**Background**

Builders of machine tools, handling axes and small robots need a compact AC servo motor with a holding brake for vertical axes. The motor drives the axis directly, takes its supply from a separate amplifier and reports its shaft angle. We make motion components on our own lines: presses, die casting, moulding, turning, grinding, winding and electronics assembly. Established suppliers cover bearings, magnets, powder parts, extrusions, springs, seals and optics. We expect to sell 20,000 a year. It is a mid-priced product: cost matters, but a failed axis costs the customer more than the motor.

**Goals**

- 750 W at 3000 rpm from a 200 V three-phase amplifier: 2.39 N m continuous and 8.36 N m for acceleration. Short moves at light load go up to 6000 rpm.
- Shaft loads of 392 N radial, 5 mm from the shaft's tip, and 147 N axial either way.
- With the power off, the brake holds at least 2.39 N m. It releases on 24 V, also when hot and 10 % low.
- A 20-bit position reading over a 5 V serial pair.

**Constraints**

- Mounting face 80 mm square, with a 70 h7 pilot 3 mm high and four holes for M6 cap screws on a 90 mm circle.
- Plain shaft end, 19 h6, reaching 40 mm from the mounting face.
- No more than 180 mm behind the mounting face, and nothing further than 65 mm from the shaft's axis.
- At most 4 kg.
- IP65 with both plugs fitted, except where the shaft comes out.
- Ambient up to 40 °C, without a fan, bolted to a metal machine part.
- It takes our existing cable sets: a flat six-way power plug for a 20 × 5 mm socket mouth, with two M2 screws 21 mm apart, and a five-way encoder plug for 1 mm pins 2 mm apart, with two M2 screws 16 mm apart.

---

## What the brief asks of the shaft and the winding

The radial load acts 41 mm ahead of the front bearing's centre. With 123 mm between bearings, the front one carries 392 × 164 / 123 = 523 N and the rear one 131 N.

The mounting face limits the body to 80 mm square, so torque has to come from length and from good use of the gap. A 46 mm rotor with a 44.1 mm stack needs a shear of 2.39 N m / (2π × 23² × 44.1 mm³) = 16 kPa at rated torque. That is reasonable for magnets in a closed motor.

## Main choices

| Choice | Taken | Rejected, and why |
|---|---|---|
| Rotor | Surface magnets | Induction cage: 4 % slip puts about 30 W into a rotor that cools only through the gap and bearings |
| Body round the stator | Extruded frame between castings | One deep casting: 1° of draft over 62 mm takes 1.1 mm a side, where the finished wall is about 2 mm |
| Brake | Springs grip, coil releases | Permanent-magnet brake: its coil must cancel a field, so the current has to stay in a window while voltage and temperature vary |
| Brake position | Behind the winding | In front: its leads would have to pass the potted winding |
| Encoder | Optical | Magnetic: it would sit close to the brake's stray field |

From the mounting face the lengths are 15 flange, 62 frame, 8.5 connection band, 8.5 middle plate, 44 brake housing, 0.8 gasket and 21.2 cover: 160 mm.

## Making 2.39 N m inside 80 mm

The stator has 12 slots and the rotor 10 poles. Each tooth carries 35 turns of 0.71 mm wire, with four coils in series per phase. At an estimated 0.37 mWb a pole, the constant is 1.5 × 5 × √2 × 140 × 0.933 × 0.37 mWb = 0.51 N m/A. So 4.7 A gives 2.4 N m, and 16.9 A gives 8.6 N m before saturation. A 6 mm tooth then works at 0.37 mWb / (6 × 44.1 mm²) = 1.4 T.

Cogging repeats every 6°, so the magnets lie in two rows 3° apart. At 6000 rpm each 4.8 g magnet pulls outward with about 40 N. Its bond covers 11.6 × 21.8 mm, and a glass band holds both rows as well.

Copper loss is about 3 × 4.7² × 1.05 Ω = 70 W hot. One pour of epoxy helps carry it from the coils to the stack and the frame. It also buries the connection board and the feet of the phase contacts.

## Shaft and bearings

The weakest loaded section is the grinding groove beside the pilot, 18.6 mm across: 392 N × 32 mm / 631 mm³ = 20 MPa in bending, with 7 MPa of shear at peak torque. A notch factor of three makes the bending 60 MPa, against some 250 MPa that C45 bears in rotation.

The front 6005 locates the shaft. Its 25 mm bore leaves a 24 mm floor under the snap ring's groove, thicker than the output end. The rear 6202 floats under an 89 N wave washer. With 523 N radial and 147 + 89 N thrust, the front bearing's equivalent load is about 720 N. A rating near 10 kN then gives some 15,000 h at 3000 rpm.

Four spigot joints lie between flange and rear bearing, each with 0.04 mm play on diameter. They can add 0.08 mm of offset at the rear bearing, against a rotor gap of 0.5 mm.

## A brake that holds without power

Six springs, squeezed 6 mm, give 198 N. On two faces at a mean radius of 24.2 mm, with friction of 0.4, that holds 2 × 0.4 × 198 × 24.2 = 3.8 N m. It still holds 2.39 N m at a friction of 0.25.

At 21.6 V and 120 °C the coil gives about 0.216 A × 1470 = 317 ampere-turns. Lifting 198 N over the 0.2 mm gap takes about 176 in the air. The rest covers the iron and lining wear. Three ground spacers set the gap and take the armature's torque.

## Pieces, materials and processes

| Pieces | Material | Process | What it asks of the shape |
|---|---|---|---|
| Flange, middle plate, brake housing | Aluminium A380 | Die-cast, fitting faces turned | Draft, 0.5 mm stock |
| Frame | Aluminium 6063-T6 | Extruded, sawn, bored | One section throughout |
| Connection band | Thermoset resin | Moulded, registers turned | A slide for the socket |
| Cover, insulators, bobbin, encoder socket | PBT-GF30 | Moulded | Draft, even walls |
| Encoder support | PPS-GF40 | Moulded | Pegs moulded on |
| Stator and rotor sheets | M270-35A, 0.35 mm | Stamped | 126 of each |
| Shaft | Steel C45 | Turned, knurled, ground | Run-out grooves |
| Encoder hub | Aluminium 6061-T6 | Turned | Disc seat and bore in one clamping |
| Balance rings, power-socket contacts | Brass C260 | Stamped | Flat |
| Encoder contacts | Brass C260 | Cold-headed | Round, with a collar |
| Retainer, bearing cap | Steel DC01 | Stamped | Flat, 1.5 mm |
| Armature, fixed plate | Steel S235 | Stamped, plated, ground | Flat, bare friction faces |
| Disc core; linings | Stainless 304; phenolic friction compound | Stamped; hot-pressed | Bonded together |
| Brake body, hub, spacers | Sintered steel | Pressed and sintered | Grooves and splines along the press axis |
| Gasket; dust cap | NBR; TPE | Die-cut; moulded | Flat; tapered inside |
| Brake springs | Spring steel | Coiled | Slim enough for the brake's outer pole |
| Connection board, encoder board | FR4 | Etched, routed | Flat |
| Labels, socket tape | PET | Die-cut | Flat |

Bearings, magnets, winding wire, the wave washer, O-rings, dowels, screws and encoder optics are bought.

## Keeping 200 V away from 24 V

The contacts stand in the order of three phases, earth, two for the brake. Earth is 1.2 mm taller, so it makes first. The nearest phase is 5.6 mm from the brake's contacts. Brake and earth leads are soldered to tags outside the resin, so neither crosses the connection board. The brake leads pass a window in the middle plate to a plug in the side of the brake. Five leads join encoder socket and board, with a loop that lets them be plugged in before the cover closes.

## Reading the angle

A glass disc with 512 lines, interpolated 2048 times, gives 2²⁰ counts. The interpolator and the serial driver aren't on the board in the model yet. Accuracy is coarser: centring the disc within 0.003 mm at a 13.3 mm track radius leaves 0.8 minutes of arc.

## Building and servicing it

1. Press the flange, with its bearing and retainer, onto the finished rotor, and fit the snap ring.
2. Slide the potted stator over the rotor from the rear; its resin bore of 29 mm would not pass the rotor the other way.
3. Add the middle plate and draw up the four M4 × 85 tie screws into the flange.
4. Build the brake in the open, plug it in and try it, then fit its housing.
5. Press on the rear bearing; add shim, wave washer and cap.
6. Fit and align the encoder, plug in its leads and close the cover.

The cover comes off with four screws for work on the encoder. The winding is potted and cannot be repaired.

## Check against the brief

| Target | Verdict |
|---|---|
| 2.39 and 8.36 N m | Calculated at 2.4 and 8.6 before the drag of the bearing seals, which may take slightly more than 4.7 A to make up. Not shown while the flux is an estimate: a field calculation must confirm it, or the stack grow; heating and saturation to be tested |
| 6000 rpm | Line voltage 0.51 / 3 × 628 × √3 = 185 V of 200 V, too close on an estimated flux. The winding's own drop and low mains must be allowed for, and the amplifier may have to weaken the field; torque there to be tested |
| Shaft loads | Strength met: 60 MPa at the notch against 250. The brief names no life, so the buyer must say if about 15,000 h at the front bearing is enough |
| Holding 2.39 N m | Calculated at 3.8 N m with a friction of 0.4, and enough down to 0.25; the linings' friction to be tested |
| Release hot at 21.6 V | To be tested |
| 20-bit reading | 512 × 2048 gives the counts, once the board has its missing chips; noise and interpolation to be tested |
| Mounting face, shaft end, plugs | Sizes met, but 0.1 mm beside plain M6 heads is too little: the body must change |
| 180 mm long, 65 mm from axis | Met: 160 mm, and about 56 mm at the dust cap's outer edge |
| 4 kg | Met: 3.6 kg |
| IP65 | To be tested |
| 40 °C without a fan | To be tested with the sealed bearings in: nitrile seals take about 100 °C, the encoder's connectors 105 °C |
| Mid-priced | Not costed; to be priced at 20,000 a year before release |

With springs a tenth weak, the brake needs a friction of 0.28, so the linings must stay free of grease, or a vertical axis can fall on someone. Both bearings therefore have rubbing seals, to keep their own grease in and oil from the shaft opening out; this adds some drag and heat. The machine still needs a second catch or a prop for work under the axis, and the buyer must be told. The boss on the brake's hub is 19.2 mm across where it meets the rear bearing's inner ring; at 21 mm it could rub on the seal.

Weak spots that remain:

- The encoder board sits behind two heat sources. I estimate 89 to 93 °C there, against connectors rated 105 °C. The heat of the rear bearing's seals comes on top and has to be worked out; above 105 °C the connectors must change.
- Play in splines and armature lets a held load settle by up to about 1°; whether the axis allows that is a question for the buyer.
- Plain M6 heads, 10 mm across, clear the body by only 0.1 mm, which leaves no room for washers. Knurled heads can measure 10.2 and use it all up, before paint and casting tolerance. The body's outline must be drawn in beside the heads.
- The shaft opening has no seal, which the brief allows.

design.py (build123d, millimetres) builds the pieces and their assembly, and ends with product, the parts list, where each made piece names the folder of its shop programs. Its other words: bodies: what moves as one, the first standing still; joins: how the copies of a body hold; joints: a tree, each at 0 in the pose drawn; after: joints that move first; loose: taken away before the rest moves; stops: copies that meet at the end of a range; springs: their two ends; cables: drawn only; order: each copy with the way it comes from, and how far; show: about six seconds of the product at work; stands: false if it is held, hung or bolted down; mounted: what a wall, door or bench holds; part_of: the larger machine; yearly: how many are made in a year; spec: the ratings, loads, sizes and flows of such a product; drives: what moves each axis; tools: tool points with their payload. Part 1 of 2:

FILE: design.py
"""AC servo motor, 750 W, 200 V, 80 mm flange, with holding brake and optical encoder.

Pieces are built along z, which runs from the shaft's end to the encoder; y is up.
"""
from functools import cache
from math import cos, radians, sin, tan

from build123d import *


# Body
SIDE, ARM, ARM_R, ROOT_R = 80, 52, 2.5, 4  # a cross on a circle, which clears the heads of the mounting screws
NECK_END, FRAME_L, BAND_L, PLATE_L, HOUSING_L, BODY_L = 15, 62, 8.5, 8.5, 44, 160
SCREW_PCD, TIE_ANGLE, COVER_ANGLE = 84, 30, 60
NOTCH_R, TIE_NOTCH, COVER_NOTCH = 4, 5, 8
DRAFT, CAST_DRAFT, CORE_DRAFT, STOCK = 0.6, 1, 2, 0.5
LEAD_IN, FIT, GLUE_GAP, PRESS, SHRINK = 0.5, 0.04, 0.2, 0.02, 0.09  # chamfer; on a diameter: play of machined and of moulded seats, interferences
M3_CLEAR, M4_CLEAR, M3_CORE, M3_THREAD, M3_DRILLED = 3.4, 4.5, 2.5, 7.5, 9.5
CORE_PCD, CORE_D, CORE_L, LONG_CORE_L, PIN_CORE_D, CAST_R = 82, 5, 18, 27.5, 2.9, 0.6  # cores that keep the castings' walls even
CORD, GLAND_W, GLAND_DEPTH, FACE_GLAND_DEPTH, SPIGOT_L = 1, 1.5, 0.75, 0.8, 4  # O-rings and their spigots
WASHER_T, LIMITER_D = 0.5, 4
GATE_FLAT = 0.5  # a flat on the rim of bobbin and insulator keeps the gate's vestige off the bore round it
DOWEL_D, DOWEL_IN, DOWEL_PLAY, DOWEL_CORE_D, FRONT_DOWEL_L, REAR_DOWEL_L = 4, 6, 0.1, 3.4, 12, 28  # spring pins clock the housings and bond them to earth
DOWEL_FREE_D = 4.6  # an ISO 8752 pin is this thick at most until a hole closes it; the brittle band slips over it

FLANGE_T, FLANGE_R, PILOT_D, PILOT_H, MOUNT_PCD, MOUNT_D, LIP_D = 8, 6, 70, 3, 90, 7, 32
EDGE_BREAK = 0.3  # round the mounting face and at the mouths of its holes
FLANGE_ROOM_D, FLANGE_FLOOR, FRONT_BOSS_D, RELIEF_D, RELIEF = 70, 3, 53, 41, 0.5
FLANGE_BORE_D, FLANGE_BORE_L = 70.5, 3.5  # the spigot is bored, so that it clears the potted end of the winding all round
BEARING_NIP = 0.15  # the seat is this much shallower than the bearing, so that the retainer clamps even the narrowest ring
RETAINER_D, RETAINER_PCD, SHEET_T, LUG_D, RIB_T = 67, 58, 1.5, 7, 2.5
FRONT_BEARING, REAR_BEARING = (25, 32, 47, 12), (15, 21.4, 35, 11)  # 6005 and 6202: bore, inner ring, outside, width

# Stator: 12 slots, wound by a needle 2 wide through mouths of 2.6 and a lane of 2.2 between the coils
STATOR_D, STATOR_BORE, SLOTS, LAMINATIONS, STACK_Z = 76, 47, 12, 126, 24
LAMINATION_T = 0.35  # over its bonding varnish; the stack is gauged to its length within half a sheet
TOOTH_W, TOOTH_ROOT, YOKE, SHOE_W, SHOE_TIP = 6, 25, 33.8, 10.2, 24.1
SHOULDER_D, KEYWAY_D, KEYWAY_DEPTH, KEYWAY_ANGLE, KEY_PLAY = 74, 14, 1.2, 285, 0.1  # the frame stops the stack, and clocks it by a nose on each sheet
LINER_T, LINER_LAP, BRIDGE_R, CHEEK_H = 0.25, 2, 0.8, 7  # the slot liners run on through both insulators
INSULATOR_D, INSULATOR_BORE, COIL_WALL_D, BOARD_LUG_W = 73, 47.6, (70.8, 68.8), 3
STACK_PEG_D, STACK_PEG_L, STACK_PEG_R, STACK_PEG_ANGLES = 1.5, 2, 35.4, (45, 165, 195, 315)
PEG_SLOT_L = 1.9  # radial slots in the stack centre and clock the pegs, however the insulator shrinks
COIL_IN, COIL_OUT, END_BUILD, LANE, WIRE_D, LEAD_AT, LEAD_PROUD = 25.3, 33.5, 3.5, 2.2, 0.71, (31.5, 4.5), 0.8
BOARD_T, RING_D, RING_BORE, LEAD_HOLE, TAIL_HOLE = 1.6, 71, 32, 1, 1.6
RESIN_BORE, RESIN_COVER = 29, 1.5

# Rotor: 10 poles in two rows
POLES, SKEW, CORE_FLAT, KEEPER_W, KEEPER_H = 10, 3, 19.75, 1, 0.6
MAGNET_W, MAGNET_T, MAGNET_EDGE, MAGNET_L, CROWN_ANGLE, ROTOR_D = 11.6, 3, 1.2, 21.8, 7, 46
BALANCE_D, BALANCE_T = 45.5, 2

# Shaft: 19 h6 end
SHAFT_D, SHAFT_OUT = 19, 40
COLLAR_D, CORE_SEAT_D, WAIST_D, SPINDLE_D, HUB_SEAT_D, NECK_D, STUB_D = 30, 26, 24, 18.6, 16.2, 10, 8
WAIST_END, REAR_BEARING_Z, STUB_Z, SHAFT_END, CENTRE_D = 90, 123.5, 140, 144, 4
NECKING = (0.9, 0.2)  # width and depth of the wheel's run-out at each ground shoulder
SNAP_RING, SNAP_GROOVE_W, SNAP_GAP = (27, 24, 1.2), 1.3, 3  # DIN 9925 for a 25 shaft: outside, groove, thickness; it takes the thrust when a pulley is pressed on

# Connection band with the power socket
SOCKET_W, SOCKET_L, SOCKET_FLOOR, PLUG_SCREW_SPAN, PLUG_SCREW_Z = 20, 5, 34.5, 21, 73.5
SOCKET_KEY, SOCKET_KEY_X = (1.4, 1), -6.3  # a rib lets the plug in one way only
BAND_BORE, BAND_REGISTER_D, BAND_RELIEF_D, BAND_RELIEF, BOARD_RELIEF, PAD_Y, PAD_END = 62, 64, 66, 1.5, 0.5, 29.5, 5.8
NOSE_L, NOSE_BORE = 6, 72  # the bonded nose also closes the plug screws' holes
# Contacts: W, V, U, then earth, which makes first and screens the two for the brake. The phases keep 3 from all metal, and 5.6 from the 24 V
PHASE_XS, EARTH_X, BRAKE_XS = (-8.3, -4.3, -0.3), 3.5, (6.1, 8.3)
CONTACT_T, CONTACT_W, CONTACT_TOP, EARTH_TOP, CONTACT_SHOULDER = 0.8, 1.5, 38.5, 39.7, 0.7
TAIL_Y, TAIL_W, TAG_Y, TAG_W, TAG_PROUD, TAG_HOLE = 21, 1, 25.6, 2.8, 2.2, 1.1
EARTH_TAG_HOLE = 1.4  # takes the tinned strands of the 0.75 mm2 earth lead

# Middle plate, which carries the brake, and brake housing
WEB_T, WEB_BORE, PLATE_ROOM_D, REGISTER_D, WINDOW, WINDOW_R = 2.5, 26, 65, 70, (9, 13), 25
PLATE_SPIGOT, PLATE_SPIGOT_BORE, SPIGOT_GAP, BRAKE_SEAT = 2.2, 59, 30, 6  # the front spigot's cast tip stays clear of the band's floor and the resin
BRAKE_ANGLE, EARTH_R, EARTH_ANGLE, LUG_HEADING, LUG_T, BARREL_D, LUG_L = 75, 20, 140, 30, 0.7, 2.4, 7.5
HOUSING_PCD, HOUSING_ANGLE, HEAD_BORE_D, HEAD_SEAT = 76.5, 67, 6, 22.5
WALL_Z, WALL_T, HOUSING_DRAFT, REAR_BOSS_D, REAR_ROOM_D, LUG_PCD, POST_ANGLE = 33.5, 3.5, 1.5, 42, 67, 47, 30

# Brake: six springs give 198 N. At 120 C and 21.6 V the magnet pulls 335 N across the new gap and lifts them up to a gap of 0.33
BRAKE_D, BRAKE_BORE, BRAKE_L, BRAKE_CHAMFER, BRAKE_PCD, AIR_GAP = 66, 20, 22.2, 0.8, 59, 0.2
GROOVE_IN, GROOVE_OUT, GROOVE_DEPTH = 35, 52, 17.7
BRAKE_HEADER, BRAKE_HEADER_R, PLUG_PROUD = (8, 5, 6.6), 30, 2
BOBBIN_T, BOBBIN_L, BOBBIN_D, BRAKE_COIL_D = 0.9, 17.3, 51.6, 51.2
BOBBIN_ROOT_R, BOBBIN_MOUTH_R = 0.5, 1.4
SPRINGS, SPRING_D, SPRING_WIRE, SPRING_COILS, SPRING_FREE, POCKET_D, POCKET_DEPTH = 6, 4.5, 0.8, 15, 23.2, 4.8, 17
ARMATURE_T, FIXED_T, FIXED_BORE = 3.8, 2.4, 44
SPACER_D, SPACER_BORE, SPACER_PLAY = 6.2, 3.2, 0.25
DISC_D, LINING_BORE, LINING_T = 51.8, 45, 1.25
HUB_L, HUB_BOSS, SPLINES, SPLINE_D, SPLINE_ROOT_D, SPLINE_W, SPLINE_PLAY = 5, (19.2, 0.5), 12, 32, 28.6, 4, 0.15

# Rear bearing's preload and the encoder
SHIM_T, SHIM_BORE, CAP_D, CAP_BORE = 1.5, 25, 56, 11
WAVE_BORE, WAVE_T, WAVE_H, WAVES = 27.8, 0.46, 2.4, 3
SUPPORT_D, SUPPORT_H, SUPPORT_WALL, SUPPORT_BORE, POST_D = 38.6, 10.8, 1.6, 16, 6.4
PEG_D, PEG_IN, PEG_POST_D, PEG_ANGLE = 2.5, 3, 4, 60  # two pegs each way set the support on the housing, and the board on the support
LAMP_D, LAMP_H, TRACK_R, CODE_D, CODE_BORE, CODE_T = 4, 4.6, 13.3, 33, 14, 1
CODE_HUB_D, CODE_FLANGE_D, CODE_FLANGE_T, CODE_HUB_L, CODE_HUB_BORE_L = 13, 19, 1.5, 7, 3.5
RECEIVER, SLIT_T, ENCODER_BOARD_D, BOARD_HOLE = (5, 6, 1.7), 0.5, 55, 3.2
SIGNAL_HEADER_AT, LAMP_HEADER_AT = (-8, 21.8), (23, 0)
HEADER_H, HEADER_L = 3.2, 5.35  # Molex Pico-Clasp, side entry

# Encoder cover, its socket and the dust cap
GASKET_T, GASKET_GAP, COVER_INSET, COVER_WALL, COVER_EDGE_R = 1, 0.8, 0.45, 2.2, 1
SOCKET_X, SOCKET_Z, PEDESTAL, PEDESTAL_TOP, PEDESTAL_WINDOW = -14.5, 150, (17.5, 17), 40.2, (13, 8)
TOWER, TOWER_FLOOR, TOWER_WALL, TOWER_NOTCH, TOWER_KEY, TOWER_KEY_X = (15, 13.5, 7.5), 1.8, 1.2, (3.9, 3.4), (5, 4), 2.5
INSERT_AT, INSERT_BOSS, INSERT_D, INSERT_L = (5.8, -5.5), (5.2, 4.5), 3, 3  # two M2 on a diagonal hold the plug down on its gasket
PINS, PIN_PITCH, PIN_D, PIN_COLLAR, PIN_TIP, PIN_TAIL = 5, 2, 1, (1.6, 0.6), 5, 3
DUST_CAP_WALL, DUST_CAP_SKIRT, DUST_CAP_H, DUST_CAP_TOP = 1.1, 6.5, 12, (18, 16.4)

# Labels and the socket's sealing tape
FILM_T, LABEL, LABEL_Z, STICKER_D, STICKER_Z, TAPE = 0.1, (36, 23), 47.5, 10, 151, (48, 9.5)

# Stations along the axis, from the mounting face
BAND_Z = NECK_END + FRAME_L
PLATE_Z = BAND_Z + BAND_L
HOUSING_Z = PLATE_Z + PLATE_L
HOUSING_END = HOUSING_Z + HOUSING_L
COVER_Z = HOUSING_END + GASKET_GAP
COVER_L = BODY_L - COVER_Z
STACK_L = LAMINATIONS * LAMINATION_T
STACK_END = STACK_Z + STACK_L
ROTOR_BORE = CORE_SEAT_D - PRESS
RING_Z = STACK_END + CHEEK_H
BRIDGE_H = LINER_LAP + BRIDGE_R
SOCKET_MIDDLE = BAND_Z + BAND_L / 2
RESIN_END = BAND_Z + PAD_END
FRONT_SEAT_L = FRONT_BEARING[3] - BEARING_NIP
POLE_Z = PLATE_Z + BRAKE_SEAT + BRAKE_L
ARMATURE_Z = POLE_Z + AIR_GAP
DISC_Z = ARMATURE_Z + ARMATURE_T
FIXED_Z = DISC_Z + SHEET_T + 2 * LINING_T
SPACER_L = FIXED_Z - POLE_Z
HUB_Z = REAR_BEARING_Z - HUB_L
HUB_BORE = HUB_SEAT_D - PRESS
SPRING_L = POCKET_DEPTH + AIR_GAP
BOBBIN_Z = POLE_Z - GROOVE_DEPTH
BRAKE_HEADER_Z = POLE_Z - 1
SHIM_Z = REAR_BEARING_Z + REAR_BEARING[3]
SUPPORT_Z = HOUSING_END + SHEET_T
CODE_HUB_Z = SHAFT_END - CODE_HUB_BORE_L
ENCODER_BOARD_Z = SUPPORT_Z + SUPPORT_H
HEADER_Z = ENCODER_BOARD_Z + BOARD_T + HEADER_H / 2
PLUG_END = HEADER_L / 2 + PLUG_PROUD
TOOTH_ANGLES = [(k + 0.5) * 360 / SLOTS for k in range(SLOTS)]
CONTACT_XS = [*PHASE_XS, EARTH_X, *BRAKE_XS]
PIN_XS = [(k - (PINS - 1) / 2) * PIN_PITCH for k in range(PINS)]
UP = (Align.CENTER, Align.CENTER, Align.MIN)
FLIP, UPWARD = Rot(180, 0, 0), Rot(-90, 0, 0)


def polar(radius, angle):
    return radius * cos(radians(angle)), radius * sin(radians(angle))


def circle_of(pcd, count, start):
    return [polar(pcd / 2, start + k * 360 / count) for k in range(count)]


def turn_by(point, angle):
    (x, y), (c, s) = point, polar(1, angle)
    return x * c - y * s, x * s + y * c


def lean(height, angle):
    return height * tan(radians(angle))


MOUNT_HOLES = circle_of(MOUNT_PCD, 4, 45)
TIE_HOLES = circle_of(SCREW_PCD, 4, TIE_ANGLE)
COVER_HOLES = circle_of(SCREW_PCD, 4, COVER_ANGLE)
HOUSING_HOLES = circle_of(HOUSING_PCD, 4, HOUSING_ANGLE)
TIE_CORES, COVER_CORES = circle_of(CORE_PCD, 4, TIE_ANGLE), circle_of(CORE_PCD - 1, 4, COVER_ANGLE - 2)
RETAINER_HOLES = circle_of(RETAINER_PCD, 3, 90)
DOWEL_AT = COVER_HOLES[2]
KEYWAY_AT = polar(STATOR_D / 2 + KEYWAY_DEPTH - KEYWAY_D / 2, KEYWAY_ANGLE)
STACK_PEGS = [polar(STACK_PEG_R, angle) for angle in STACK_PEG_ANGLES]
SPACER_HOLES = circle_of(BRAKE_PCD, 3, BRAKE_ANGLE + 60)
SPRING_HOLES = circle_of(BRAKE_PCD, SPRINGS, BRAKE_ANGLE + 30)
CAP_HOLES = circle_of(LUG_PCD, 3, POST_ANGLE + 60)
POST_HOLES = circle_of(LUG_PCD, 3, POST_ANGLE)
PEG_HOLES = circle_of(LUG_PCD, 2, PEG_ANGLE)
EARTH_HOLE = polar(EARTH_R, EARTH_ANGLE)
INSERT_HOLES = [INSERT_AT, turn_by(INSERT_AT, 180)]
LEAD_HOLES = [turn_by((LEAD_AT[0], side * LEAD_AT[1]), a) for a in TOOTH_ANGLES for side in (-1, 1)]


# Sketches that several pieces share

def section(*points):
    """Half of a round piece's section, as (radius, z)."""
    with BuildSketch(Plane.XZ) as sketch:
        Polygon(*points, align=None)
    return sketch.sketch


def outline(z=0, inset=0):
    """The body's cross-section."""
    side, arm = SIDE - 2 * inset, ARM - 2 * inset
    with BuildSketch(Plane.XY.offset(z)) as sketch:
        Rectangle(side, arm)
        Rectangle(arm, side)
        Circle(side / 2 - 0.1)
        fillet([v for v in sketch.vertices() if max(abs(v.X), abs(v.Y)) < side / 2 - 1], ROOT_R + inset)
        fillet([v for v in sketch.vertices() if max(abs(v.X), abs(v.Y)) > side / 2 - 0.01], max(ARM_R - inset, 0.8))
    return sketch.sketch


def drafted(z, length, angle, inset=0):
    """A length of body that narrows toward the rear."""
    with BuildPart() as body:
        extrude(outline(z, inset), length)
        draft(body.faces() - body.faces().filter_by(Plane.XY), Plane.XY.offset(z), angle)
    return body.part


def notches(z, holes, radius):
    """Room for screw heads, open to the two outer faces of each arm's corner."""
    reach = 20
    with BuildSketch(Plane.XY.offset(z)) as sketch:
        for x, y in holes:
            with Locations((x + (reach / 2 - radius) * x / abs(x), y + (reach / 2 - radius) * y / abs(y))):
                RectangleRounded(reach, reach, radius)
    return sketch.sketch


def pockets(z, outer, boss, ribs, lug_pcd, lugs, lug_l):
    """Pockets round a bearing's boss, between its ribs and lugs at these angles."""
    with BuildSketch(Plane.XY.offset(z)) as sketch:
        Circle(outer / 2)
        Circle(boss / 2, mode=Mode.SUBTRACT)
        with Locations(*[Location(polar(outer / 2, angle), angle) for angle in ribs]):
            Rectangle(outer, RIB_T, mode=Mode.SUBTRACT)
        with Locations(*[Location(polar(lug_pcd / 2, angle), angle) for angle in lugs]):
            SlotOverall(lug_l, LUG_D, mode=Mode.SUBTRACT)
        fillet(sketch.vertices(), 1.4)
    return sketch.sketch


def discs(z, places, diameter):
    with BuildSketch(Plane.XY.offset(z)) as sketch:
        with Locations(*places):
            Circle(diameter / 2)
    return sketch.sketch


def ring(outer, bore, z=0):
    with BuildSketch(Plane.XY.offset(z)) as sketch:
        Circle(outer / 2)
        Circle(bore / 2, mode=Mode.SUBTRACT)
    return sketch.sketch


def pad(plane, width, length, radius):
    with BuildSketch(plane) as sketch:
        RectangleRounded(width, length, radius)
    return sketch.sketch


def gate_flat(diameter):
    """What the flat for a gate takes off a round rim."""
    with BuildSketch() as sketch:
        with Locations((0, -diameter / 2)):
            Rectangle(diameter, 2 * GATE_FLAT)
    return sketch.sketch


def tapped(d, core, thread, depth):
    """A blind tapped hole that goes down from z = 0."""
    with BuildPart() as hole:
        revolve(section((0, 0), (d / 2, 0), (d / 2, -thread), (core / 2, -thread), (core / 2, -depth), (0, -depth - lean(core / 2, 20))), Axis.Z)
    return hole.part


def drilled(d, depth):
    """A blind hole that goes down from z = 0."""
    with BuildPart() as hole:
        revolve(section((0, 0), (d / 2, 0), (d / 2, -depth), (0, -depth - lean(d / 2, 20))), Axis.Z)
    return hole.part


def rims(part, *places):
    """The circular edges about the axis at these (radius, z)."""
    circles = [e for e in part.edges().filter_by(GeomType.CIRCLE) if abs(e.arc_center.X) + abs(e.arc_center.Y) < 0.01]
    return [e for r, z in places for e in circles if abs(e.radius - r) < 0.3 and abs(e.arc_center.Z - z) < 0.01]


def spigot(d, z):
    """The outside of a spigot with its O-ring groove, from its tip to its root at z."""
    r, tip, gland = (d - FIT) / 2, z + SPIGOT_L, z + (SPIGOT_L - GLAND_W) / 2
    floor = d / 2 - GLAND_DEPTH
    return [(r - LEAD_IN, tip), (r, tip - LEAD_IN), (r, gland + GLAND_W), (floor, gland + GLAND_W), (floor, gland), (r, gland), (r, z)]


# Housings

@cache
def flange_casting():
    seat_r, seat_l = FRONT_BEARING[2] / 2 - STOCK, FRONT_SEAT_L
    top, boss_top = NECK_END + SPIGOT_L, seat_l + STOCK
    room_r = FLANGE_ROOM_D / 2 - lean(top - boss_top, CORE_DRAFT)
    with BuildPart() as casting:
        extrude(pad(Plane.XY.offset(FLANGE_T), SIDE, SIDE, FLANGE_R), -FLANGE_T - STOCK, taper=CAST_DRAFT)
        add(drafted(FLANGE_T, NECK_END - FLANGE_T + STOCK, CAST_DRAFT))
        extrude(discs(-STOCK, [(0, 0)], PILOT_D + 2 * STOCK), STOCK - PILOT_H, taper=CORE_DRAFT)
        extrude(discs(NECK_END + STOCK, [(0, 0)], SHOULDER_D + 2 * STOCK), SPIGOT_L - STOCK, taper=CORE_DRAFT)
        # Cored for the winding's end, the bearing and the shaft
        revolve(section((0, top), (FLANGE_ROOM_D / 2, top), (room_r, boss_top), (seat_r + 0.2, boss_top), (seat_r - 0.2, STOCK),
                        (LIP_D / 2 - STOCK - 0.2, STOCK), (LIP_D / 2 - STOCK, -PILOT_H), (0, -PILOT_H)), Axis.Z, mode=Mode.SUBTRACT)
        extrude(pockets(boss_top, 2 * room_r - 1, FRONT_BOSS_D, range(30, 360, 60), RETAINER_PCD, range(90, 360, 120), 3 * LUG_D), FLANGE_FLOOR - boss_top, taper=CORE_DRAFT, mode=Mode.SUBTRACT)
        fillet(casting.edges().filter_by_position(Axis.Z, FLANGE_FLOOR - 0.01, FLANGE_FLOOR + 0.01), 0.8)
        fillet(rims(casting, (PILOT_D / 2 + STOCK, -STOCK), (seat_r, STOCK)), CAST_R)
        extrude(discs(FLANGE_T, MOUNT_HOLES, MOUNT_D - STOCK), -FLANGE_T - STOCK, taper=CORE_DRAFT, mode=Mode.SUBTRACT)
        extrude(discs(NECK_END + STOCK, TIE_HOLES, PIN_CORE_D), -NECK_END - 2 * STOCK, taper=DRAFT, mode=Mode.SUBTRACT)
        extrude(discs(NECK_END + STOCK, [p for p in COVER_HOLES if p != DOWEL_AT], CORE_D - 1), FLANGE_FLOOR - NECK_END - STOCK, taper=CORE_DRAFT, mode=Mode.SUBTRACT)
        extrude(discs(NECK_END + STOCK, [DOWEL_AT], DOWEL_CORE_D), -3 * DOWEL_CORE_D, taper=CORE_DRAFT, mode=Mode.SUBTRACT)
    return casting.part


def flange_bore():
    """The inside of the spigot as (radius, z), from its tip down to the face for the retainer."""
    bore_r, boss_r, top = FLANGE_BORE_D / 2, RETAINER_D / 2 + 1, NECK_END + SPIGOT_L
    end = top - FLANGE_BORE_L
    return [(bore_r, top), (bore_r, end), (boss_r, end - (bore_r - boss_r)), (boss_r, FRONT_SEAT_L)]


def make_flange():
    seat_r, seat_l, far = FRONT_BEARING[2] / 2, FRONT_SEAT_L, SIDE
    pilot_r, top = PILOT_D / 2 - 0.01, NECK_END + SPIGOT_L
    with BuildPart() as flange:
        add(flange_casting())
        revolve(section((pilot_r - 0.3, -PILOT_H), (pilot_r, 0.3 - PILOT_H), (pilot_r, 0), (far, 0), (far, -PILOT_H)), Axis.Z, mode=Mode.SUBTRACT)
        revolve(section(*spigot(SHOULDER_D, NECK_END), (far, NECK_END), (far, top)), Axis.Z, mode=Mode.SUBTRACT)
        revolve(section((0, top), *flange_bore(), (seat_r + LEAD_IN, seat_l), (seat_r, seat_l - LEAD_IN), (seat_r, 0),
                        (RELIEF_D / 2, 0), (RELIEF_D / 2, -RELIEF), (LIP_D / 2, -RELIEF), (LIP_D / 2, LEAD_IN - PILOT_H), (LIP_D / 2 + LEAD_IN, -PILOT_H),
                        (0, -PILOT_H)), Axis.Z, mode=Mode.SUBTRACT)
        extrude(discs(0, MOUNT_HOLES, MOUNT_D), FLANGE_T, mode=Mode.SUBTRACT)
        extrude(discs(0, TIE_HOLES, 4), NECK_END, mode=Mode.SUBTRACT)
        face = flange.faces().filter_by(Plane.XY).filter_by_position(Axis.Z, -0.01, 0.01).sort_by(SortBy.AREA)[-1]
        chamfer(face.edges() - rims(flange, (pilot_r, 0)), EDGE_BREAK)
        chamfer([e for e in flange.edges().filter_by_position(Axis.Z, FLANGE_T - 0.01, FLANGE_T + 0.01).filter_by(GeomType.CIRCLE) if abs(e.radius - MOUNT_D / 2) < 0.01], EDGE_BREAK)
        with Locations(*[(x, y, seat_l) for x, y in RETAINER_HOLES]):
            add(tapped(3, M3_CORE, M3_THREAD, M3_DRILLED), mode=Mode.SUBTRACT)
        with Locations((*DOWEL_AT, NECK_END)):
            add(drilled(DOWEL_D, DOWEL_IN + 0.5), mode=Mode.SUBTRACT)
    return flange.part


def frame_profile(bore):
    with BuildSketch() as sketch:
        add(outline())
        Circle(bore / 2, mode=Mode.SUBTRACT)
        with Locations(*TIE_HOLES):
            Circle(M4_CLEAR / 2, mode=Mode.SUBTRACT)
        with Locations(*COVER_HOLES):  # these voids keep the walls even, and one takes the spring pins
            Circle(DOWEL_CORE_D / 2, mode=Mode.SUBTRACT)
    return sketch.sketch


def make_frame():
    shoulder = STACK_Z - NECK_END
    with BuildPart() as frame:
        extrude(frame_profile(SHOULDER_D), FRAME_L)
        extrude(discs(shoulder, [(0, 0)], STATOR_D), FRAME_L - shoulder, mode=Mode.SUBTRACT)
        chamfer(rims(frame, (SHOULDER_D / 2, 0), (STATOR_D / 2, FRAME_L)), LEAD_IN)
        extrude(discs(shoulder, [KEYWAY_AT], KEYWAY_D), FRAME_L - shoulder, mode=Mode.SUBTRACT)
        with Locations(Location((*DOWEL_AT, 0), (180, 0, 0)), (*DOWEL_AT, FRAME_L)):
            add(drilled(DOWEL_D, DOWEL_IN), mode=Mode.SUBTRACT)
        # M2 for the power plug's two screws
        with BuildSketch(Plane.XZ.offset(-SIDE / 2)):
            with Locations((0, PLUG_SCREW_Z - NECK_END)), GridLocations(PLUG_SCREW_SPAN, 0, 2, 1):
                Circle(1)
        extrude(amount=5, mode=Mode.SUBTRACT)
    return frame.part


def socket_room():
    """The power socket's mouth with its key, and the slots for its contacts."""
    mouth = Plane((0, SIDE / 2, BAND_L / 2), (1, 0, 0), (0, -1, 0))
    with BuildPart() as room:
        with BuildSketch(mouth):
            RectangleRounded(SOCKET_W, SOCKET_L, 0.6)
            with Locations((SOCKET_KEY_X, -SOCKET_L / 2)):
                Rectangle(SOCKET_KEY[0], 2 * SOCKET_KEY[1], mode=Mode.SUBTRACT)
        extrude(amount=SIDE / 2 - SOCKET_FLOOR, taper=1)
        with BuildSketch(mouth):
            with Locations(*[(x, 0) for x in CONTACT_XS]):
                Rectangle(CONTACT_T + GLUE_GAP, CONTACT_W + GLUE_GAP)
        extrude(amount=SIDE / 2 - PAD_Y)
    return room.part


def band_lining():
    """The inside of the band as (radius, z), from the tip of its nose to the resin's level."""
    nose_r, relief_r, bore_r = NOSE_BORE / 2, BAND_RELIEF_D / 2, BAND_BORE / 2
    return [(nose_r + lean(NOSE_L, CORE_DRAFT), -NOSE_L), (nose_r, BOARD_RELIEF), (relief_r + 0.1, BOARD_RELIEF), (relief_r, BAND_RELIEF),
            (bore_r + 0.15, BAND_RELIEF), (bore_r + 0.05, PAD_END)]


def contact_pad():
    """The pad that the contacts' shoulders bear on."""
    with BuildPart() as block:
        with BuildSketch(Plane.XY.offset(PAD_END)):
            with Locations((0, PAD_Y)):
                Rectangle(SOCKET_W + 4, 3, align=(Align.CENTER, Align.MIN))
        extrude(amount=BAND_RELIEF - PAD_END, taper=CAST_DRAFT)
    return block.part


def make_connection_band(stock=0):
    """The moulding has stock on the nose and in the register, which are then turned true to each other."""
    register_r, gland_r, nose_r = BAND_REGISTER_D / 2 - stock, BAND_REGISTER_D / 2 + GLAND_W, (STATOR_D - FIT) / 2
    with BuildPart() as band:
        add(drafted(0, BAND_L, DRAFT))
        nose = [(nose_r + stock, 0), (nose_r + stock / 2, -NOSE_L)] if stock else [(nose_r, 0), (nose_r, LEAD_IN - NOSE_L), (nose_r - LEAD_IN, -NOSE_L)]
        revolve(section(*nose, (0, -NOSE_L), (0, 0)), Axis.Z)
        revolve(section((0, -NOSE_L), *band_lining(), (0, PAD_END)), Axis.Z, mode=Mode.SUBTRACT)
        add(contact_pad())
        revolve(section((0, PAD_END), (register_r, PAD_END), (register_r, BAND_L - FACE_GLAND_DEPTH), (gland_r, BAND_L - FACE_GLAND_DEPTH),
                        (gland_r, BAND_L), (0, BAND_L)), Axis.Z, mode=Mode.SUBTRACT)
        extrude(discs(0, TIE_HOLES, M4_CLEAR), BAND_L, taper=-DRAFT, mode=Mode.SUBTRACT)
        extrude(discs(0, [DOWEL_AT], DOWEL_FREE_D + DOWEL_PLAY), BAND_L, taper=-DRAFT, mode=Mode.SUBTRACT)
        add(socket_room(), mode=Mode.SUBTRACT)
    return band.part


@cache
def plate_casting():
    top, room_r, spigot_d = PLATE_L + SPIGOT_L, PLATE_ROOM_D / 2, BAND_REGISTER_D + 2 * STOCK
    with BuildPart() as casting:
        add(drafted(-STOCK, PLATE_L + 2 * STOCK, CAST_DRAFT))
        extrude(discs(PLATE_L + STOCK, [(0, 0)], REGISTER_D + 2 * STOCK), SPIGOT_L - STOCK, taper=CORE_DRAFT)
        extrude(discs(top, [(0, 0)], 2 * room_r), WEB_T - top, taper=CORE_DRAFT, mode=Mode.SUBTRACT)
        fillet(casting.edges().filter_by_position(Axis.Z, WEB_T - 0.01, WEB_T + 0.01), 1.5)
        fillet(rims(casting, (REGISTER_D / 2 + STOCK, PLATE_L + STOCK)), CAST_R)
        # Three pads lift the brake over the leads and the earth screw
        extrude(discs(BRAKE_SEAT + STOCK, SPACER_HOLES, LUG_D), WEB_T - BRAKE_SEAT - STOCK, taper=-CORE_DRAFT)
        # The front spigot stops short of the socket's contacts on both sides
        with BuildSketch(Plane.XY.offset(-STOCK)) as front:
            add(ring(spigot_d, PLATE_SPIGOT_BORE))
            with Locations(*SPACER_HOLES):
                Circle(LUG_D / 2)
            Circle(spigot_d / 2, mode=Mode.INTERSECT)
            Rectangle(SPIGOT_GAP, SIDE, align=(Align.CENTER, Align.MIN), mode=Mode.SUBTRACT)
            fillet([v for v in front.vertices() if Vector(v.X, v.Y).length < spigot_d / 2 - 1], 0.8)
        extrude(amount=STOCK - PLATE_SPIGOT)
        extrude(discs(-STOCK, [EARTH_HOLE], LUG_D), STOCK - PLATE_SPIGOT, taper=CORE_DRAFT)
        extrude(notches(PLATE_L - TIE_NOTCH, TIE_HOLES, NOTCH_R), TIE_NOTCH + STOCK, taper=-CORE_DRAFT, mode=Mode.SUBTRACT)
        # The shaft passes the web, and so do the leads for brake and earth
        with BuildSketch(Plane.XY.offset(-STOCK)):
            Circle(WEB_BORE / 2)
            with PolarLocations(WINDOW_R, 1, BRAKE_ANGLE):
                RectangleRounded(*WINDOW, 2)
        extrude(amount=WEB_T + STOCK + CAST_R, taper=-2 * CORE_DRAFT, mode=Mode.SUBTRACT)
    return casting.part


def make_middle_plate():
    r, seat_r, top = (BAND_REGISTER_D - FIT) / 2, BRAKE_D / 2, PLATE_L + SPIGOT_L
    with BuildPart() as plate:
        add(plate_casting())
        revolve(section((r - LEAD_IN, -PLATE_SPIGOT), (r, LEAD_IN - PLATE_SPIGOT), (r, 0), (SIDE, 0), (SIDE, -PLATE_SPIGOT)), Axis.Z, mode=Mode.SUBTRACT)
        revolve(section(*spigot(REGISTER_D, PLATE_L), (SIDE, PLATE_L), (SIDE, top)), Axis.Z, mode=Mode.SUBTRACT)
        revolve(section((0, BRAKE_SEAT), (seat_r, BRAKE_SEAT), (seat_r, top - LEAD_IN), (seat_r + LEAD_IN, top), (0, top)), Axis.Z, mode=Mode.SUBTRACT)
        extrude(discs(0, TIE_HOLES, M4_CLEAR), PLATE_L, mode=Mode.SUBTRACT)
        extrude(discs(0, [DOWEL_AT], DOWEL_D), PLATE_L, mode=Mode.SUBTRACT)
        extrude(discs(-PLATE_SPIGOT, [*HOUSING_HOLES, *SPACER_HOLES, EARTH_HOLE], 3), PLATE_L + PLATE_SPIGOT, mode=Mode.SUBTRACT)
    return plate.part


@cache
def housing_casting():
    top, boss_z, boss_r = HOUSING_L + STOCK, REAR_BEARING_Z - HOUSING_Z, REAR_BOSS_D / 2
    mouth_r, bearing_r = REGISTER_D / 2 - STOCK, REAR_BEARING[2] / 2 - STOCK
    floor_r, lugs = mouth_r - lean(WALL_Z + STOCK, HOUSING_DRAFT), [*range(POST_ANGLE, 360, 60), PEG_ANGLE, PEG_ANGLE + 180]
    with BuildPart() as casting:
        add(drafted(-STOCK, top + STOCK, DRAFT))
        revolve(section((0, -STOCK), (mouth_r, -STOCK), (floor_r, WALL_Z), (boss_r, WALL_Z), (boss_r - 0.2, boss_z),
                        (bearing_r + 0.25, boss_z), (bearing_r - 0.25, top), (0, top)), Axis.Z, mode=Mode.SUBTRACT)
        extrude(pockets(top, REAR_ROOM_D, REAR_BOSS_D, (30, 90, 210, 270), LUG_PCD - LUG_D, lugs, 2 * LUG_D), WALL_Z + WALL_T - top, taper=CORE_DRAFT, mode=Mode.SUBTRACT)
        fillet(casting.edges().filter_by_position(Axis.Z, WALL_Z + WALL_T - 0.01, WALL_Z + WALL_T + 0.01), 0.8)
        fillet(rims(casting, (floor_r, WALL_Z), (boss_r, WALL_Z)), CAST_R)
        extrude(discs(-STOCK, TIE_CORES, CORE_D), CORE_L + STOCK, taper=CAST_DRAFT, mode=Mode.SUBTRACT)
        extrude(discs(-STOCK, [p for p, screw in zip(COVER_CORES, COVER_HOLES) if screw != DOWEL_AT], CORE_D + 0.6), LONG_CORE_L, taper=CAST_DRAFT, mode=Mode.SUBTRACT)
        extrude(discs(-STOCK, [DOWEL_AT], DOWEL_CORE_D + 0.3), CORE_L + 2, taper=CAST_DRAFT, mode=Mode.SUBTRACT)
        with BuildSketch(Plane.XY.offset(top)):
            with PolarLocations(0, 4), Locations(Vector(*TIE_CORES[0]) - Vector(0.3, CORE_D / 2)):
                SlotCenterToCenter(CORE_D, CORE_D, rotation=90)
        extrude(amount=HEAD_SEAT - top, taper=CAST_DRAFT, mode=Mode.SUBTRACT)
        extrude(discs(top, HOUSING_HOLES, HEAD_BORE_D - 0.3), HEAD_SEAT + 1 - top, taper=CAST_DRAFT, mode=Mode.SUBTRACT)
    return casting.part


def make_brake_housing():
    register_r, bearing_r = REGISTER_D / 2, REAR_BEARING[2] / 2 + 0.01
    with BuildPart() as housing:
        add(housing_casting())
        revolve(section((0, -STOCK), (SIDE, -STOCK), (SIDE, 0), (register_r + LEAD_IN, 0), (register_r, LEAD_IN), (register_r, SPIGOT_L + 0.5), (register_r - 2, SPIGOT_L + 2.5),
                        (bearing_r, SPIGOT_L + 2.5), (bearing_r, HOUSING_L - LEAD_IN), (bearing_r + LEAD_IN, HOUSING_L), (SIDE, HOUSING_L),
                        (SIDE, HOUSING_L + STOCK), (0, HOUSING_L + STOCK)), Axis.Z, mode=Mode.SUBTRACT)
        with Locations(*[(x, y, HOUSING_L) for x, y in HOUSING_HOLES]):
            CounterBoreHole(M3_CLEAR / 2, HEAD_BORE_D / 2, HOUSING_L - HEAD_SEAT)
        with Locations(*[(x, y, HOUSING_L) for x, y in COVER_HOLES + CAP_HOLES + POST_HOLES]):
            add(tapped(3, M3_CORE, M3_THREAD, M3_DRILLED), mode=Mode.SUBTRACT)
        with Locations(*[(x, y, HOUSING_L) for x, y in PEG_HOLES]):
            add(drilled(PEG_D, PEG_IN + 1.5), mode=Mode.SUBTRACT)
        with Locations(Location((*DOWEL_AT, 0), (180, 0, 0))):
            add(drilled(DOWEL_D + DOWEL_PLAY, DOWEL_IN), mode=Mode.SUBTRACT)
    return housing.part


def gasket_outline():
    with BuildSketch() as sketch:
        add(outline(0, COVER_INSET))
        Circle(REAR_ROOM_D / 2, mode=Mode.SUBTRACT)
        with Locations(*COVER_HOLES):
            Circle(LIMITER_D / 2, mode=Mode.SUBTRACT)
    return sketch.sketch


def make_gasket():
    with BuildPart() as gasket:
        extrude(gasket_outline(), GASKET_T)
    return gasket.part


def pedestal_plane(y):
    """Looks down on the cover's top, at the socket."""
    return Plane((SOCKET_X, y, SOCKET_Z - COVER_Z), (1, 0, 0), (0, -1, 0))


@cache
def cover_room():
    seat = COVER_L - COVER_NOTCH
    with BuildPart() as room:
        add(drafted(0, COVER_L - COVER_WALL, DRAFT, COVER_INSET + COVER_WALL))
        fillet(room.edges().group_by(Axis.Z)[-1], 0.5)
        extrude(notches(seat - COVER_WALL, COVER_HOLES, NOTCH_R + COVER_WALL), COVER_NOTCH, taper=-DRAFT, mode=Mode.SUBTRACT)
        extrude(notches(0, COVER_HOLES, NOTCH_R), seat, taper=-DRAFT, mode=Mode.SUBTRACT)
    return room.part


def make_encoder_cover():
    seat = COVER_L - COVER_NOTCH
    with BuildPart() as cover:
        add(drafted(0, COVER_L, DRAFT, COVER_INSET))
        fillet(cover.edges().group_by(Axis.Z)[-1], COVER_EDGE_R)
        extrude(pad(pedestal_plane(PEDESTAL_TOP), *PEDESTAL, 2), PEDESTAL_TOP - SIDE / 2 + 1.5)
        extrude(notches(seat, COVER_HOLES, NOTCH_R), COVER_NOTCH, taper=-1, mode=Mode.SUBTRACT)
        add(cover_room(), mode=Mode.SUBTRACT)
        extrude(discs(seat, COVER_HOLES, LIMITER_D + 0.15), -seat, taper=-DRAFT, mode=Mode.SUBTRACT)
        extrude(pad(pedestal_plane(PEDESTAL_TOP), *PEDESTAL_WINDOW, 1), 4, taper=DRAFT, mode=Mode.SUBTRACT)
    return cover.part


def tower_outline(z, inset):
    """Two opposite corners make room for the plug's screws."""
    (width, length, _), (across, along) = TOWER, TOWER_NOTCH
    with BuildSketch(Plane.XY.offset(z)) as sketch:
        Rectangle(width - 2 * inset, length - 2 * inset)
        with Locations((width / 2, -length / 2), (-width / 2, length / 2)):
            Rectangle(2 * (across + inset), 2 * (along + inset), mode=Mode.SUBTRACT)
        fillet(sketch.vertices(), 0.5)
    return sketch.sketch


def make_encoder_socket():
    (_, length, height), (boss_w, boss_h) = TOWER, INSERT_BOSS
    with BuildPart() as socket:
        with BuildSketch():
            with Locations(*INSERT_HOLES):
                RectangleRounded(boss_w, boss_w, 1.5)
        extrude(amount=boss_h)
        extrude(tower_outline(0, 0), height)
        draft(socket.faces() - socket.faces().filter_by(Plane.XY), Plane.XY, DRAFT)
        extrude(pad(Plane.XY, *PEDESTAL, 2), TOWER_FLOOR)
        extrude(tower_outline(height, TOWER_WALL), TOWER_FLOOR - height, taper=DRAFT, mode=Mode.SUBTRACT)
        with BuildSketch(Plane.XY.offset(height)):  # a gap in the front wall keys the plug
            with Locations((TOWER_KEY_X, length / 2)):
                Rectangle(TOWER_KEY[0], 4 * TOWER_WALL)
        extrude(amount=-TOWER_KEY[1], taper=CORE_DRAFT, mode=Mode.SUBTRACT)
        extrude(discs(boss_h, INSERT_HOLES, INSERT_D), -INSERT_L - 0.5, mode=Mode.SUBTRACT)
        with BuildSketch():  # locates in the pedestal's window
            RectangleRounded(PEDESTAL_WINDOW[0] - 0.3, PEDESTAL_WINDOW[1] - 0.3, 1.2)
            RectangleRounded(PEDESTAL_WINDOW[0] - 2.5, PEDESTAL_WINDOW[1] - 2.5, 0.5, mode=Mode.SUBTRACT)
        extrude(amount=-2)
        extrude(discs(0, [(x, 0) for x in PIN_XS], PIN_D + GLUE_GAP), TOWER_FLOOR, mode=Mode.SUBTRACT)
    return socket.part


def pin_profile():
    """The collar lies on the socket's floor, so that the plug presses it home."""
    r, (collar_d, collar_t), floor, tip = PIN_D / 2, PIN_COLLAR, TOWER_FLOOR, TOWER_FLOOR + PIN_TIP
    return [(0, -PIN_TAIL), (r, -PIN_TAIL), (r, floor), (collar_d / 2, floor), (collar_d / 2, floor + collar_t), (r, floor + collar_t), (r, tip - 0.4), (r - 0.15, tip), (0, tip)]


def make_encoder_contact():
    with BuildPart() as pin:
        revolve(section(*pin_profile()), Axis.Z)
    return pin.part


def make_dust_cap():
    wall, (width, length) = DUST_CAP_WALL, PEDESTAL
    with BuildPart() as cap:
        extrude(pad(Plane.XY, width + 2 * wall, length + 2 * wall, 2 + wall), DUST_CAP_SKIRT, taper=1)
        fillet(cap.edges().group_by(Axis.Z)[-1], 0.7)
        extrude(pad(Plane.XY.offset(DUST_CAP_SKIRT), *DUST_CAP_TOP, 2.2), DUST_CAP_H - DUST_CAP_SKIRT, taper=2)
        fillet(cap.edges().group_by(Axis.Z)[-1], 1.4)
        # The skirt stretches over the socket's foot
        extrude(pad(Plane.XY, width - 0.4, length - 0.4, 2), DUST_CAP_SKIRT - wall / 2 - 0.2, taper=0.5, mode=Mode.SUBTRACT)
        extrude(pad(Plane.XY, DUST_CAP_TOP[0] - 2 * wall, DUST_CAP_TOP[1] - 2 * wall, 1.1), DUST_CAP_H - wall, taper=1, mode=Mode.SUBTRACT)
    return cap.part


def make_rating_label():
    with BuildPart() as label:
        extrude(pad(Plane.XY, *LABEL, 1), FILM_T)
    return label.part


def make_round_sticker():
    with BuildPart() as sticker:
        Cylinder(STICKER_D / 2, FILM_T, align=UP)
    return sticker.part


def make_socket_tape():
    with BuildPart() as tape:
        extrude(pad(Plane.XY, *TAPE, 0.5), FILM_T)
    return tape.part


# Stator

def slot_points():
    """One slot between the teeth at 0 and 30 degrees, open to the bore."""
    half = [(STATOR_BORE / 2 - 2, SHOE_W / 2 - 0.7), (SHOE_TIP, SHOE_W / 2), (TOOTH_ROOT, TOOTH_W / 2), (YOKE, TOOTH_W / 2)]
    return [*half, (YOKE, lean(YOKE, 180 / SLOTS)), *[turn_by((x, -y), 360 / SLOTS) for x, y in reversed(half)]]


def slots(z):
    with BuildSketch(Plane.XY.offset(z)) as sketch:
        with PolarLocations(0, SLOTS, TOOTH_ANGLES[0]):
            Polygon(*slot_points(), align=None)
    return sketch.sketch


def stator_outline():
    with BuildSketch() as sketch:
        Circle((STATOR_D + SHRINK) / 2)
        with Locations(KEYWAY_AT):
            Circle((KEYWAY_D - KEY_PLAY) / 2)
        add(slots(0), mode=Mode.SUBTRACT)
        Circle(STATOR_BORE / 2, mode=Mode.SUBTRACT)
    return sketch.sketch


def make_stator_lamination():
    with BuildPart() as lamination:
        extrude(stator_outline(), LAMINATION_T)
        with BuildSketch():
            with Locations(*[Location(p, angle) for p, angle in zip(STACK_PEGS, STACK_PEG_ANGLES)]):
                SlotOverall(PEG_SLOT_L, STACK_PEG_D)
        extrude(amount=LAMINATION_T, mode=Mode.SUBTRACT)
    return lamination.part


def channel(gap):
    """A line round one slot, from shoe to shoe, at that distance from the iron."""
    slope = (TOOTH_ROOT - SHOE_TIP) / (SHOE_W - TOOTH_W) * 2
    shoe = lambda y: (TOOTH_ROOT - slope * (y - TOOTH_W / 2) + gap * (1 + slope**2) ** 0.5, y)
    half = [shoe(SHOE_W / 2), shoe(TOOTH_W / 2 + gap), (YOKE - gap, TOOTH_W / 2 + gap)]
    return [*half, (YOKE - gap, lean(YOKE - gap, 180 / SLOTS)), *[turn_by((x, -y), 360 / SLOTS) for x, y in reversed(half)]]


def flat(z, points):
    with BuildSketch(Plane.XY.offset(z)) as sketch:
        Polygon(*points, align=None)
    return sketch.sketch


@cache
def make_slot_liner():
    """Lines a slot in one length; z = 0 is the middle of the stack."""
    with BuildPart() as liner:
        extrude(flat(0, channel(0) + channel(LINER_T)[::-1]), STACK_L / 2 + LINER_LAP, both=True)
    return liner.part


@cache
def make_insulator():
    """Covers one end of the stack: a bridge and a cheek on each tooth, a wall round the coils, pegs for the stack and lugs for the board."""
    (foot_d, top_d), bore_r = COIL_WALL_D, INSULATOR_BORE / 2
    with BuildPart() as tooth:
        with BuildSketch(Plane.YZ.offset(SHOE_TIP + 0.3)) as bridge:
            Rectangle(TOOTH_W, BRIDGE_H, align=(Align.CENTER, Align.MIN))
            fillet(bridge.vertices().group_by(Axis.Y)[-1], BRIDGE_R)
        extrude(amount=YOKE - SHOE_TIP - 0.3)
        tip = polar(bore_r + 0.05, 11.5)
        half = [(bore_r, TOOTH_W / 4), tip, (SHOE_TIP, tip[1]), (TOOTH_ROOT - 0.1, TOOTH_W / 2 - 0.5)]
        extrude(flat(LINER_LAP, [(x, -y) for x, y in half] + half[::-1]), CHEEK_H - LINER_LAP, taper=DRAFT)
    with BuildPart() as insulator:
        with BuildSketch():
            add(ring(INSULATOR_D, INSULATOR_BORE - 0.2))
            add(slots(0), mode=Mode.SUBTRACT)
            add(gate_flat(INSULATOR_D), mode=Mode.SUBTRACT)
        extrude(amount=LINER_LAP)
        with PolarLocations(0, SLOTS, TOOTH_ANGLES[0]):
            add(tooth.part)
        inner_r = COIL_OUT + lean(CHEEK_H - LINER_LAP, DRAFT)
        revolve(section((COIL_OUT, LINER_LAP), (foot_d / 2, LINER_LAP), (top_d / 2, CHEEK_H), (inner_r, CHEEK_H)), Axis.Z)
        with BuildSketch(Plane.XY.offset(CHEEK_H)):
            with Locations(*[Location(p, angle) for p, angle in zip(STACK_PEGS, STACK_PEG_ANGLES)]):
                Rectangle(6, BOARD_LUG_W)
            add(ring(top_d, 2 * inner_r), mode=Mode.INTERSECT)
        extrude(amount=BOARD_T)
        extrude(discs(0, STACK_PEGS, STACK_PEG_D - KEY_PLAY), -STACK_PEG_L)
    return insulator.part

@cache
def make_coil():
    """35 turns round a tooth, with both ends standing up for the board; z = 0 is the middle of the stack."""
    width, length = TOOTH_W + 2 * LINER_T, STACK_L + 2 * BRIDGE_H
    reach = lambda x: lean(x, 180 / SLOTS) - LANE / 2 / cos(radians(180 / SLOTS))
    with BuildPart() as coil:
        loft([pad(Plane.YZ.offset(x), 2 * reach(x), length + 2 * END_BUILD, BRIDGE_R + reach(x) - width / 2) for x in (COIL_IN, YOKE)], ruled=True)
        extrude(pad(Plane.YZ.offset(COIL_IN), width, length, BRIDGE_R), YOKE - COIL_IN, mode=Mode.SUBTRACT)
        Cylinder(COIL_OUT - 0.1, 2 * length, mode=Mode.INTERSECT)
        extrude(discs(length / 2 + 1, [(LEAD_AT[0], side * LEAD_AT[1]) for side in (-1, 1)], WIRE_D), CHEEK_H - BRIDGE_H - 1 + BOARD_T + LEAD_PROUD)
    return coil.part


def make_potting():
    """One pour, with the band as its dam, buries the winding, the board and the phase contacts' feet; z = 0 is the mounting face."""
    bore_r, front_r, middle = STATOR_BORE / 2 + 0.1, FLANGE_ROOM_D / 2 - 0.15, STACK_Z + STACK_L / 2
    front, step, ceiling = STACK_Z - CHEEK_H - 0.5, NECK_END + SPIGOT_L + 0.5, RING_Z - RESIN_COVER
    with BuildPart() as potting:
        revolve(section((bore_r, front), (front_r, front), (front_r, step - 0.3), (front_r + 0.3, step), (SHOULDER_D / 2, step), (SHOULDER_D / 2, STACK_Z), (STATOR_D / 2, STACK_Z),
                        (STATOR_D / 2, BAND_Z - NOSE_L), *[(r, BAND_Z + z) for r, z in band_lining()], (RESIN_BORE / 2, RESIN_END), (RESIN_BORE / 2, ceiling), (bore_r, ceiling)), Axis.Z)
        with BuildSketch(Plane.XY.offset(STACK_Z)):
            add(stator_outline())
        extrude(amount=STACK_L, mode=Mode.SUBTRACT)
        for part in (make_slot_liner(), make_coil()):
            with Locations((0, 0, middle)), PolarLocations(0, SLOTS, TOOTH_ANGLES[0]):
                add(part, mode=Mode.SUBTRACT)
        with Locations(Pos(0, 0, STACK_Z) * FLIP, (0, 0, STACK_END)):
            add(make_insulator(), mode=Mode.SUBTRACT)
        with Locations((0, 0, RING_Z)):
            add(board_blank(), mode=Mode.SUBTRACT)
        with Locations((0, 0, BAND_Z)):
            add(contact_pad(), mode=Mode.SUBTRACT)
        for contact, xs in ((make_power_contact(), PHASE_XS), (make_earth_contact(), [EARTH_X]), (make_brake_contact(), BRAKE_XS)):
            with Locations(*map(in_socket, xs)):
                add(contact, mode=Mode.SUBTRACT)
    return potting.part


def board_blank():
    """Four notches in the rim take the insulator's lugs."""
    with BuildPart() as board:
        with BuildSketch():
            add(ring(RING_D, RING_BORE))
            with Locations(*[Location(polar(RING_D / 2, angle), angle) for angle in STACK_PEG_ANGLES]):
                RectangleRounded(5.4, BOARD_LUG_W + KEY_PLAY, 0.6, mode=Mode.SUBTRACT)
        extrude(amount=BOARD_T)
    return board.part


def make_connection_board():
    with BuildPart() as board:
        add(board_blank())
        extrude(discs(0, LEAD_HOLES, LEAD_HOLE), BOARD_T, mode=Mode.SUBTRACT)
        extrude(discs(0, [(x, TAIL_Y) for x in PHASE_XS], TAIL_HOLE), BOARD_T, mode=Mode.SUBTRACT)
    return board.part


def blade(top):
    """A contact from its tip down to its shoulder; x runs along the motor from the socket's middle, y is up."""
    w = CONTACT_W / 2
    return [(w, top - 0.8), (w - 0.3, top), (0.3 - w, top), (-w, top - 0.8), (-w, PAD_Y), (-w - CONTACT_SHOULDER, PAD_Y)]


def in_socket(x):
    return Pos(x + CONTACT_T / 2, 0, SOCKET_MIDDLE) * Rot(0, -90, 0)


def make_power_contact():
    """A pointed tail runs forward into the board."""
    w, low, high, tip = CONTACT_W / 2, TAIL_Y - TAIL_W / 2, TAIL_Y + TAIL_W / 2, RING_Z - LEAD_PROUD - SOCKET_MIDDLE
    tail = [(-w - CONTACT_SHOULDER, high), (tip + 0.6, high), (tip, high - 0.25), (tip, low + 0.25), (tip + 0.6, low), (w, low)]
    with BuildPart() as contact:
        extrude(flat(0, blade(CONTACT_TOP) + tail), CONTACT_T)
    return contact.part


def tagged_contact(top, eye):
    """A tag stands out of the resin, and its lead is hooked through the eye and soldered: neither earth nor 24 V runs over the board."""
    w, low, high, end = CONTACT_W / 2, TAG_Y - TAG_W / 2, TAG_Y + TAG_W / 2, RESIN_END + TAG_PROUD - SOCKET_MIDDLE
    with BuildPart() as contact:
        extrude(flat(0, blade(top) + [(-w - CONTACT_SHOULDER, low), (end, low), (end, high), (w, high)]), CONTACT_T)
        extrude(discs(0, [(end - TAG_W / 2, TAG_Y)], eye), CONTACT_T, mode=Mode.SUBTRACT)
    return contact.part


def make_earth_contact():
    return tagged_contact(EARTH_TOP, EARTH_TAG_HOLE)


def make_brake_contact():
    return tagged_contact(CONTACT_TOP, TAG_HOLE)


# Rotor

def shaft_steps():
    """Each length of the shaft: diameter, from, to, and whether it is ground. The seats of core and brake hub are knurled."""
    ends = [-SHAFT_OUT, -PILOT_H, FRONT_BEARING[3], STACK_Z - BALANCE_T, STACK_END + BALANCE_T + 1, WAIST_END, HUB_Z, REAR_BEARING_Z - HUB_BOSS[1], SHIM_Z + 1, STUB_Z, SHAFT_END]
    sizes = [(SHAFT_D - 0.01, True), (FRONT_BEARING[0] + 0.01, True), (COLLAR_D, False), (CORE_SEAT_D, False), (WAIST_D, False),
             (SPINDLE_D, False), (HUB_SEAT_D, False), (REAR_BEARING[0] + 0.01, True), (NECK_D, False), (STUB_D - PRESS, True)]
    return [(d, start, end, ground) for (d, ground), start, end in zip(sizes, ends, ends[1:])]


def shaft_profile(stock=0):
    """Each step has a lead-in on the side from which its part goes on."""
    points, steps = [], shaft_steps()
    for k, (d, start, end, ground) in enumerate(steps):
        before, after = (steps[k + side][0] if 0 <= k + side < len(steps) else 0 for side in (-1, 1))
        r, more = d / 2 + stock * ground, stock * ground
        first, last = (min(LEAD_IN if ground or d == CORE_SEAT_D else 0.2, (d - other) / 2) + more if d > other else 0 for other in (before, after))
        points += [(r - first, start)] * (first > 0) + [(r, start + first), (r, end - last)] + [(r - last, end)] * (last > 0)
    return [p for p, q in zip(points, [None] + points) if q is None or abs(p[0] - q[0]) + abs(p[1] - q[1]) > 1e-6]


def shaft_neckings():
    """The run-out grooves: diameter at the floor, from, to."""
    width, depth = NECKING
    return [(d - 2 * depth, *((end - width, end) if end < STACK_Z else (start, start + width))) for d, start, end, ground in shaft_steps() if ground]


def make_shaft():
    with BuildPart() as shaft:
        revolve(section((0, -SHAFT_OUT), *shaft_profile(), (0, SHAFT_END)), Axis.Z)
        for d, start, end in shaft_neckings():
            extrude(ring(d + 1, d, start), end - start, mode=Mode.SUBTRACT)
        # Centres at both ends
        for z, way in ((-SHAFT_OUT, 1), (SHAFT_END, -1)):
            revolve(section((0, z), (CENTRE_D / 2, z), (0, z + way * lean(CENTRE_D / 2, 60))), Axis.Z, mode=Mode.SUBTRACT)
        with Locations((0, 0, SHAFT_END)):
            add(tapped(3, M3_CORE, M3_THREAD, M3_DRILLED), mode=Mode.SUBTRACT)
        extrude(ring(COLLAR_D, SNAP_RING[1]), -SNAP_GROOVE_W, mode=Mode.SUBTRACT)
    return shaft.part


def rotor_points():
    """Ten flats for the magnets, with a keeper between each two."""
    foot = (CORE_FLAT - KEEPER_W / 2 * sin(radians(180 / POLES))) / cos(radians(180 / POLES))
    keeper = [(foot, -KEEPER_W / 2), (foot + KEEPER_H, -KEEPER_W / 2), (foot + KEEPER_H, KEEPER_W / 2), (foot, KEEPER_W / 2)]
    return [turn_by(p, (k + 0.5) * 360 / POLES) for k in range(POLES) for p in keeper]


def make_rotor_lamination():
    with BuildPart() as lamination:
        with BuildSketch():
            Polygon(*rotor_points(), align=None)
            Circle(ROTOR_BORE / 2, mode=Mode.SUBTRACT)
        extrude(amount=LAMINATION_T)
    return lamination.part


def make_magnet():
    top, edge = CORE_FLAT + MAGNET_T, CORE_FLAT + MAGNET_EDGE
    with BuildPart() as magnet:
        with BuildSketch():
            with BuildLine():
                Polyline(polar(top, CROWN_ANGLE), (edge, MAGNET_W / 2), (CORE_FLAT, MAGNET_W / 2), (CORE_FLAT, -MAGNET_W / 2), (edge, -MAGNET_W / 2), polar(top, -CROWN_ANGLE))
                CenterArc((0, 0), top, -CROWN_ANGLE, 2 * CROWN_ANGLE)
            make_face()
        extrude(amount=MAGNET_L, dir=(0, 0, 1))
    return magnet.part


def make_ring(outer, bore, length):
    with BuildPart() as part:
        extrude(ring(outer, bore), length)
    return part.part


def make_magnet_band():
    return make_ring(ROTOR_D, 2 * (CORE_FLAT + MAGNET_T), STACK_L)


def make_balance_ring():
    """Closes the stack and the magnets at one end, and is spot-drilled when the rotor is balanced."""
    return make_ring(BALANCE_D, ROTOR_BORE, BALANCE_T)


def make_bearing_retainer():
    with BuildPart() as retainer:
        extrude(ring(RETAINER_D, RELIEF_D), SHEET_T)
        extrude(discs(0, RETAINER_HOLES, M3_CLEAR), SHEET_T, mode=Mode.SUBTRACT)
    return retainer.part


def make_bearing_cap():
    with BuildPart() as cap:
        extrude(ring(CAP_D, CAP_BORE), SHEET_T)
        extrude(discs(0, CAP_HOLES + POST_HOLES + PEG_HOLES, M3_CLEAR), SHEET_T, mode=Mode.SUBTRACT)
    return cap.part


# Brake

def header_slot(z):
    """Runs the length of the brake's outer pole, for the leads and their plug."""
    with BuildSketch(Plane.XY.offset(z)) as sketch:
        with PolarLocations(BRAKE_D / 2, 1, BRAKE_ANGLE):
            Rectangle(BRAKE_D / 2, BRAKE_HEADER[0] + GLUE_GAP)
        Circle(GROOVE_OUT / 2, mode=Mode.SUBTRACT)
    return sketch.sketch
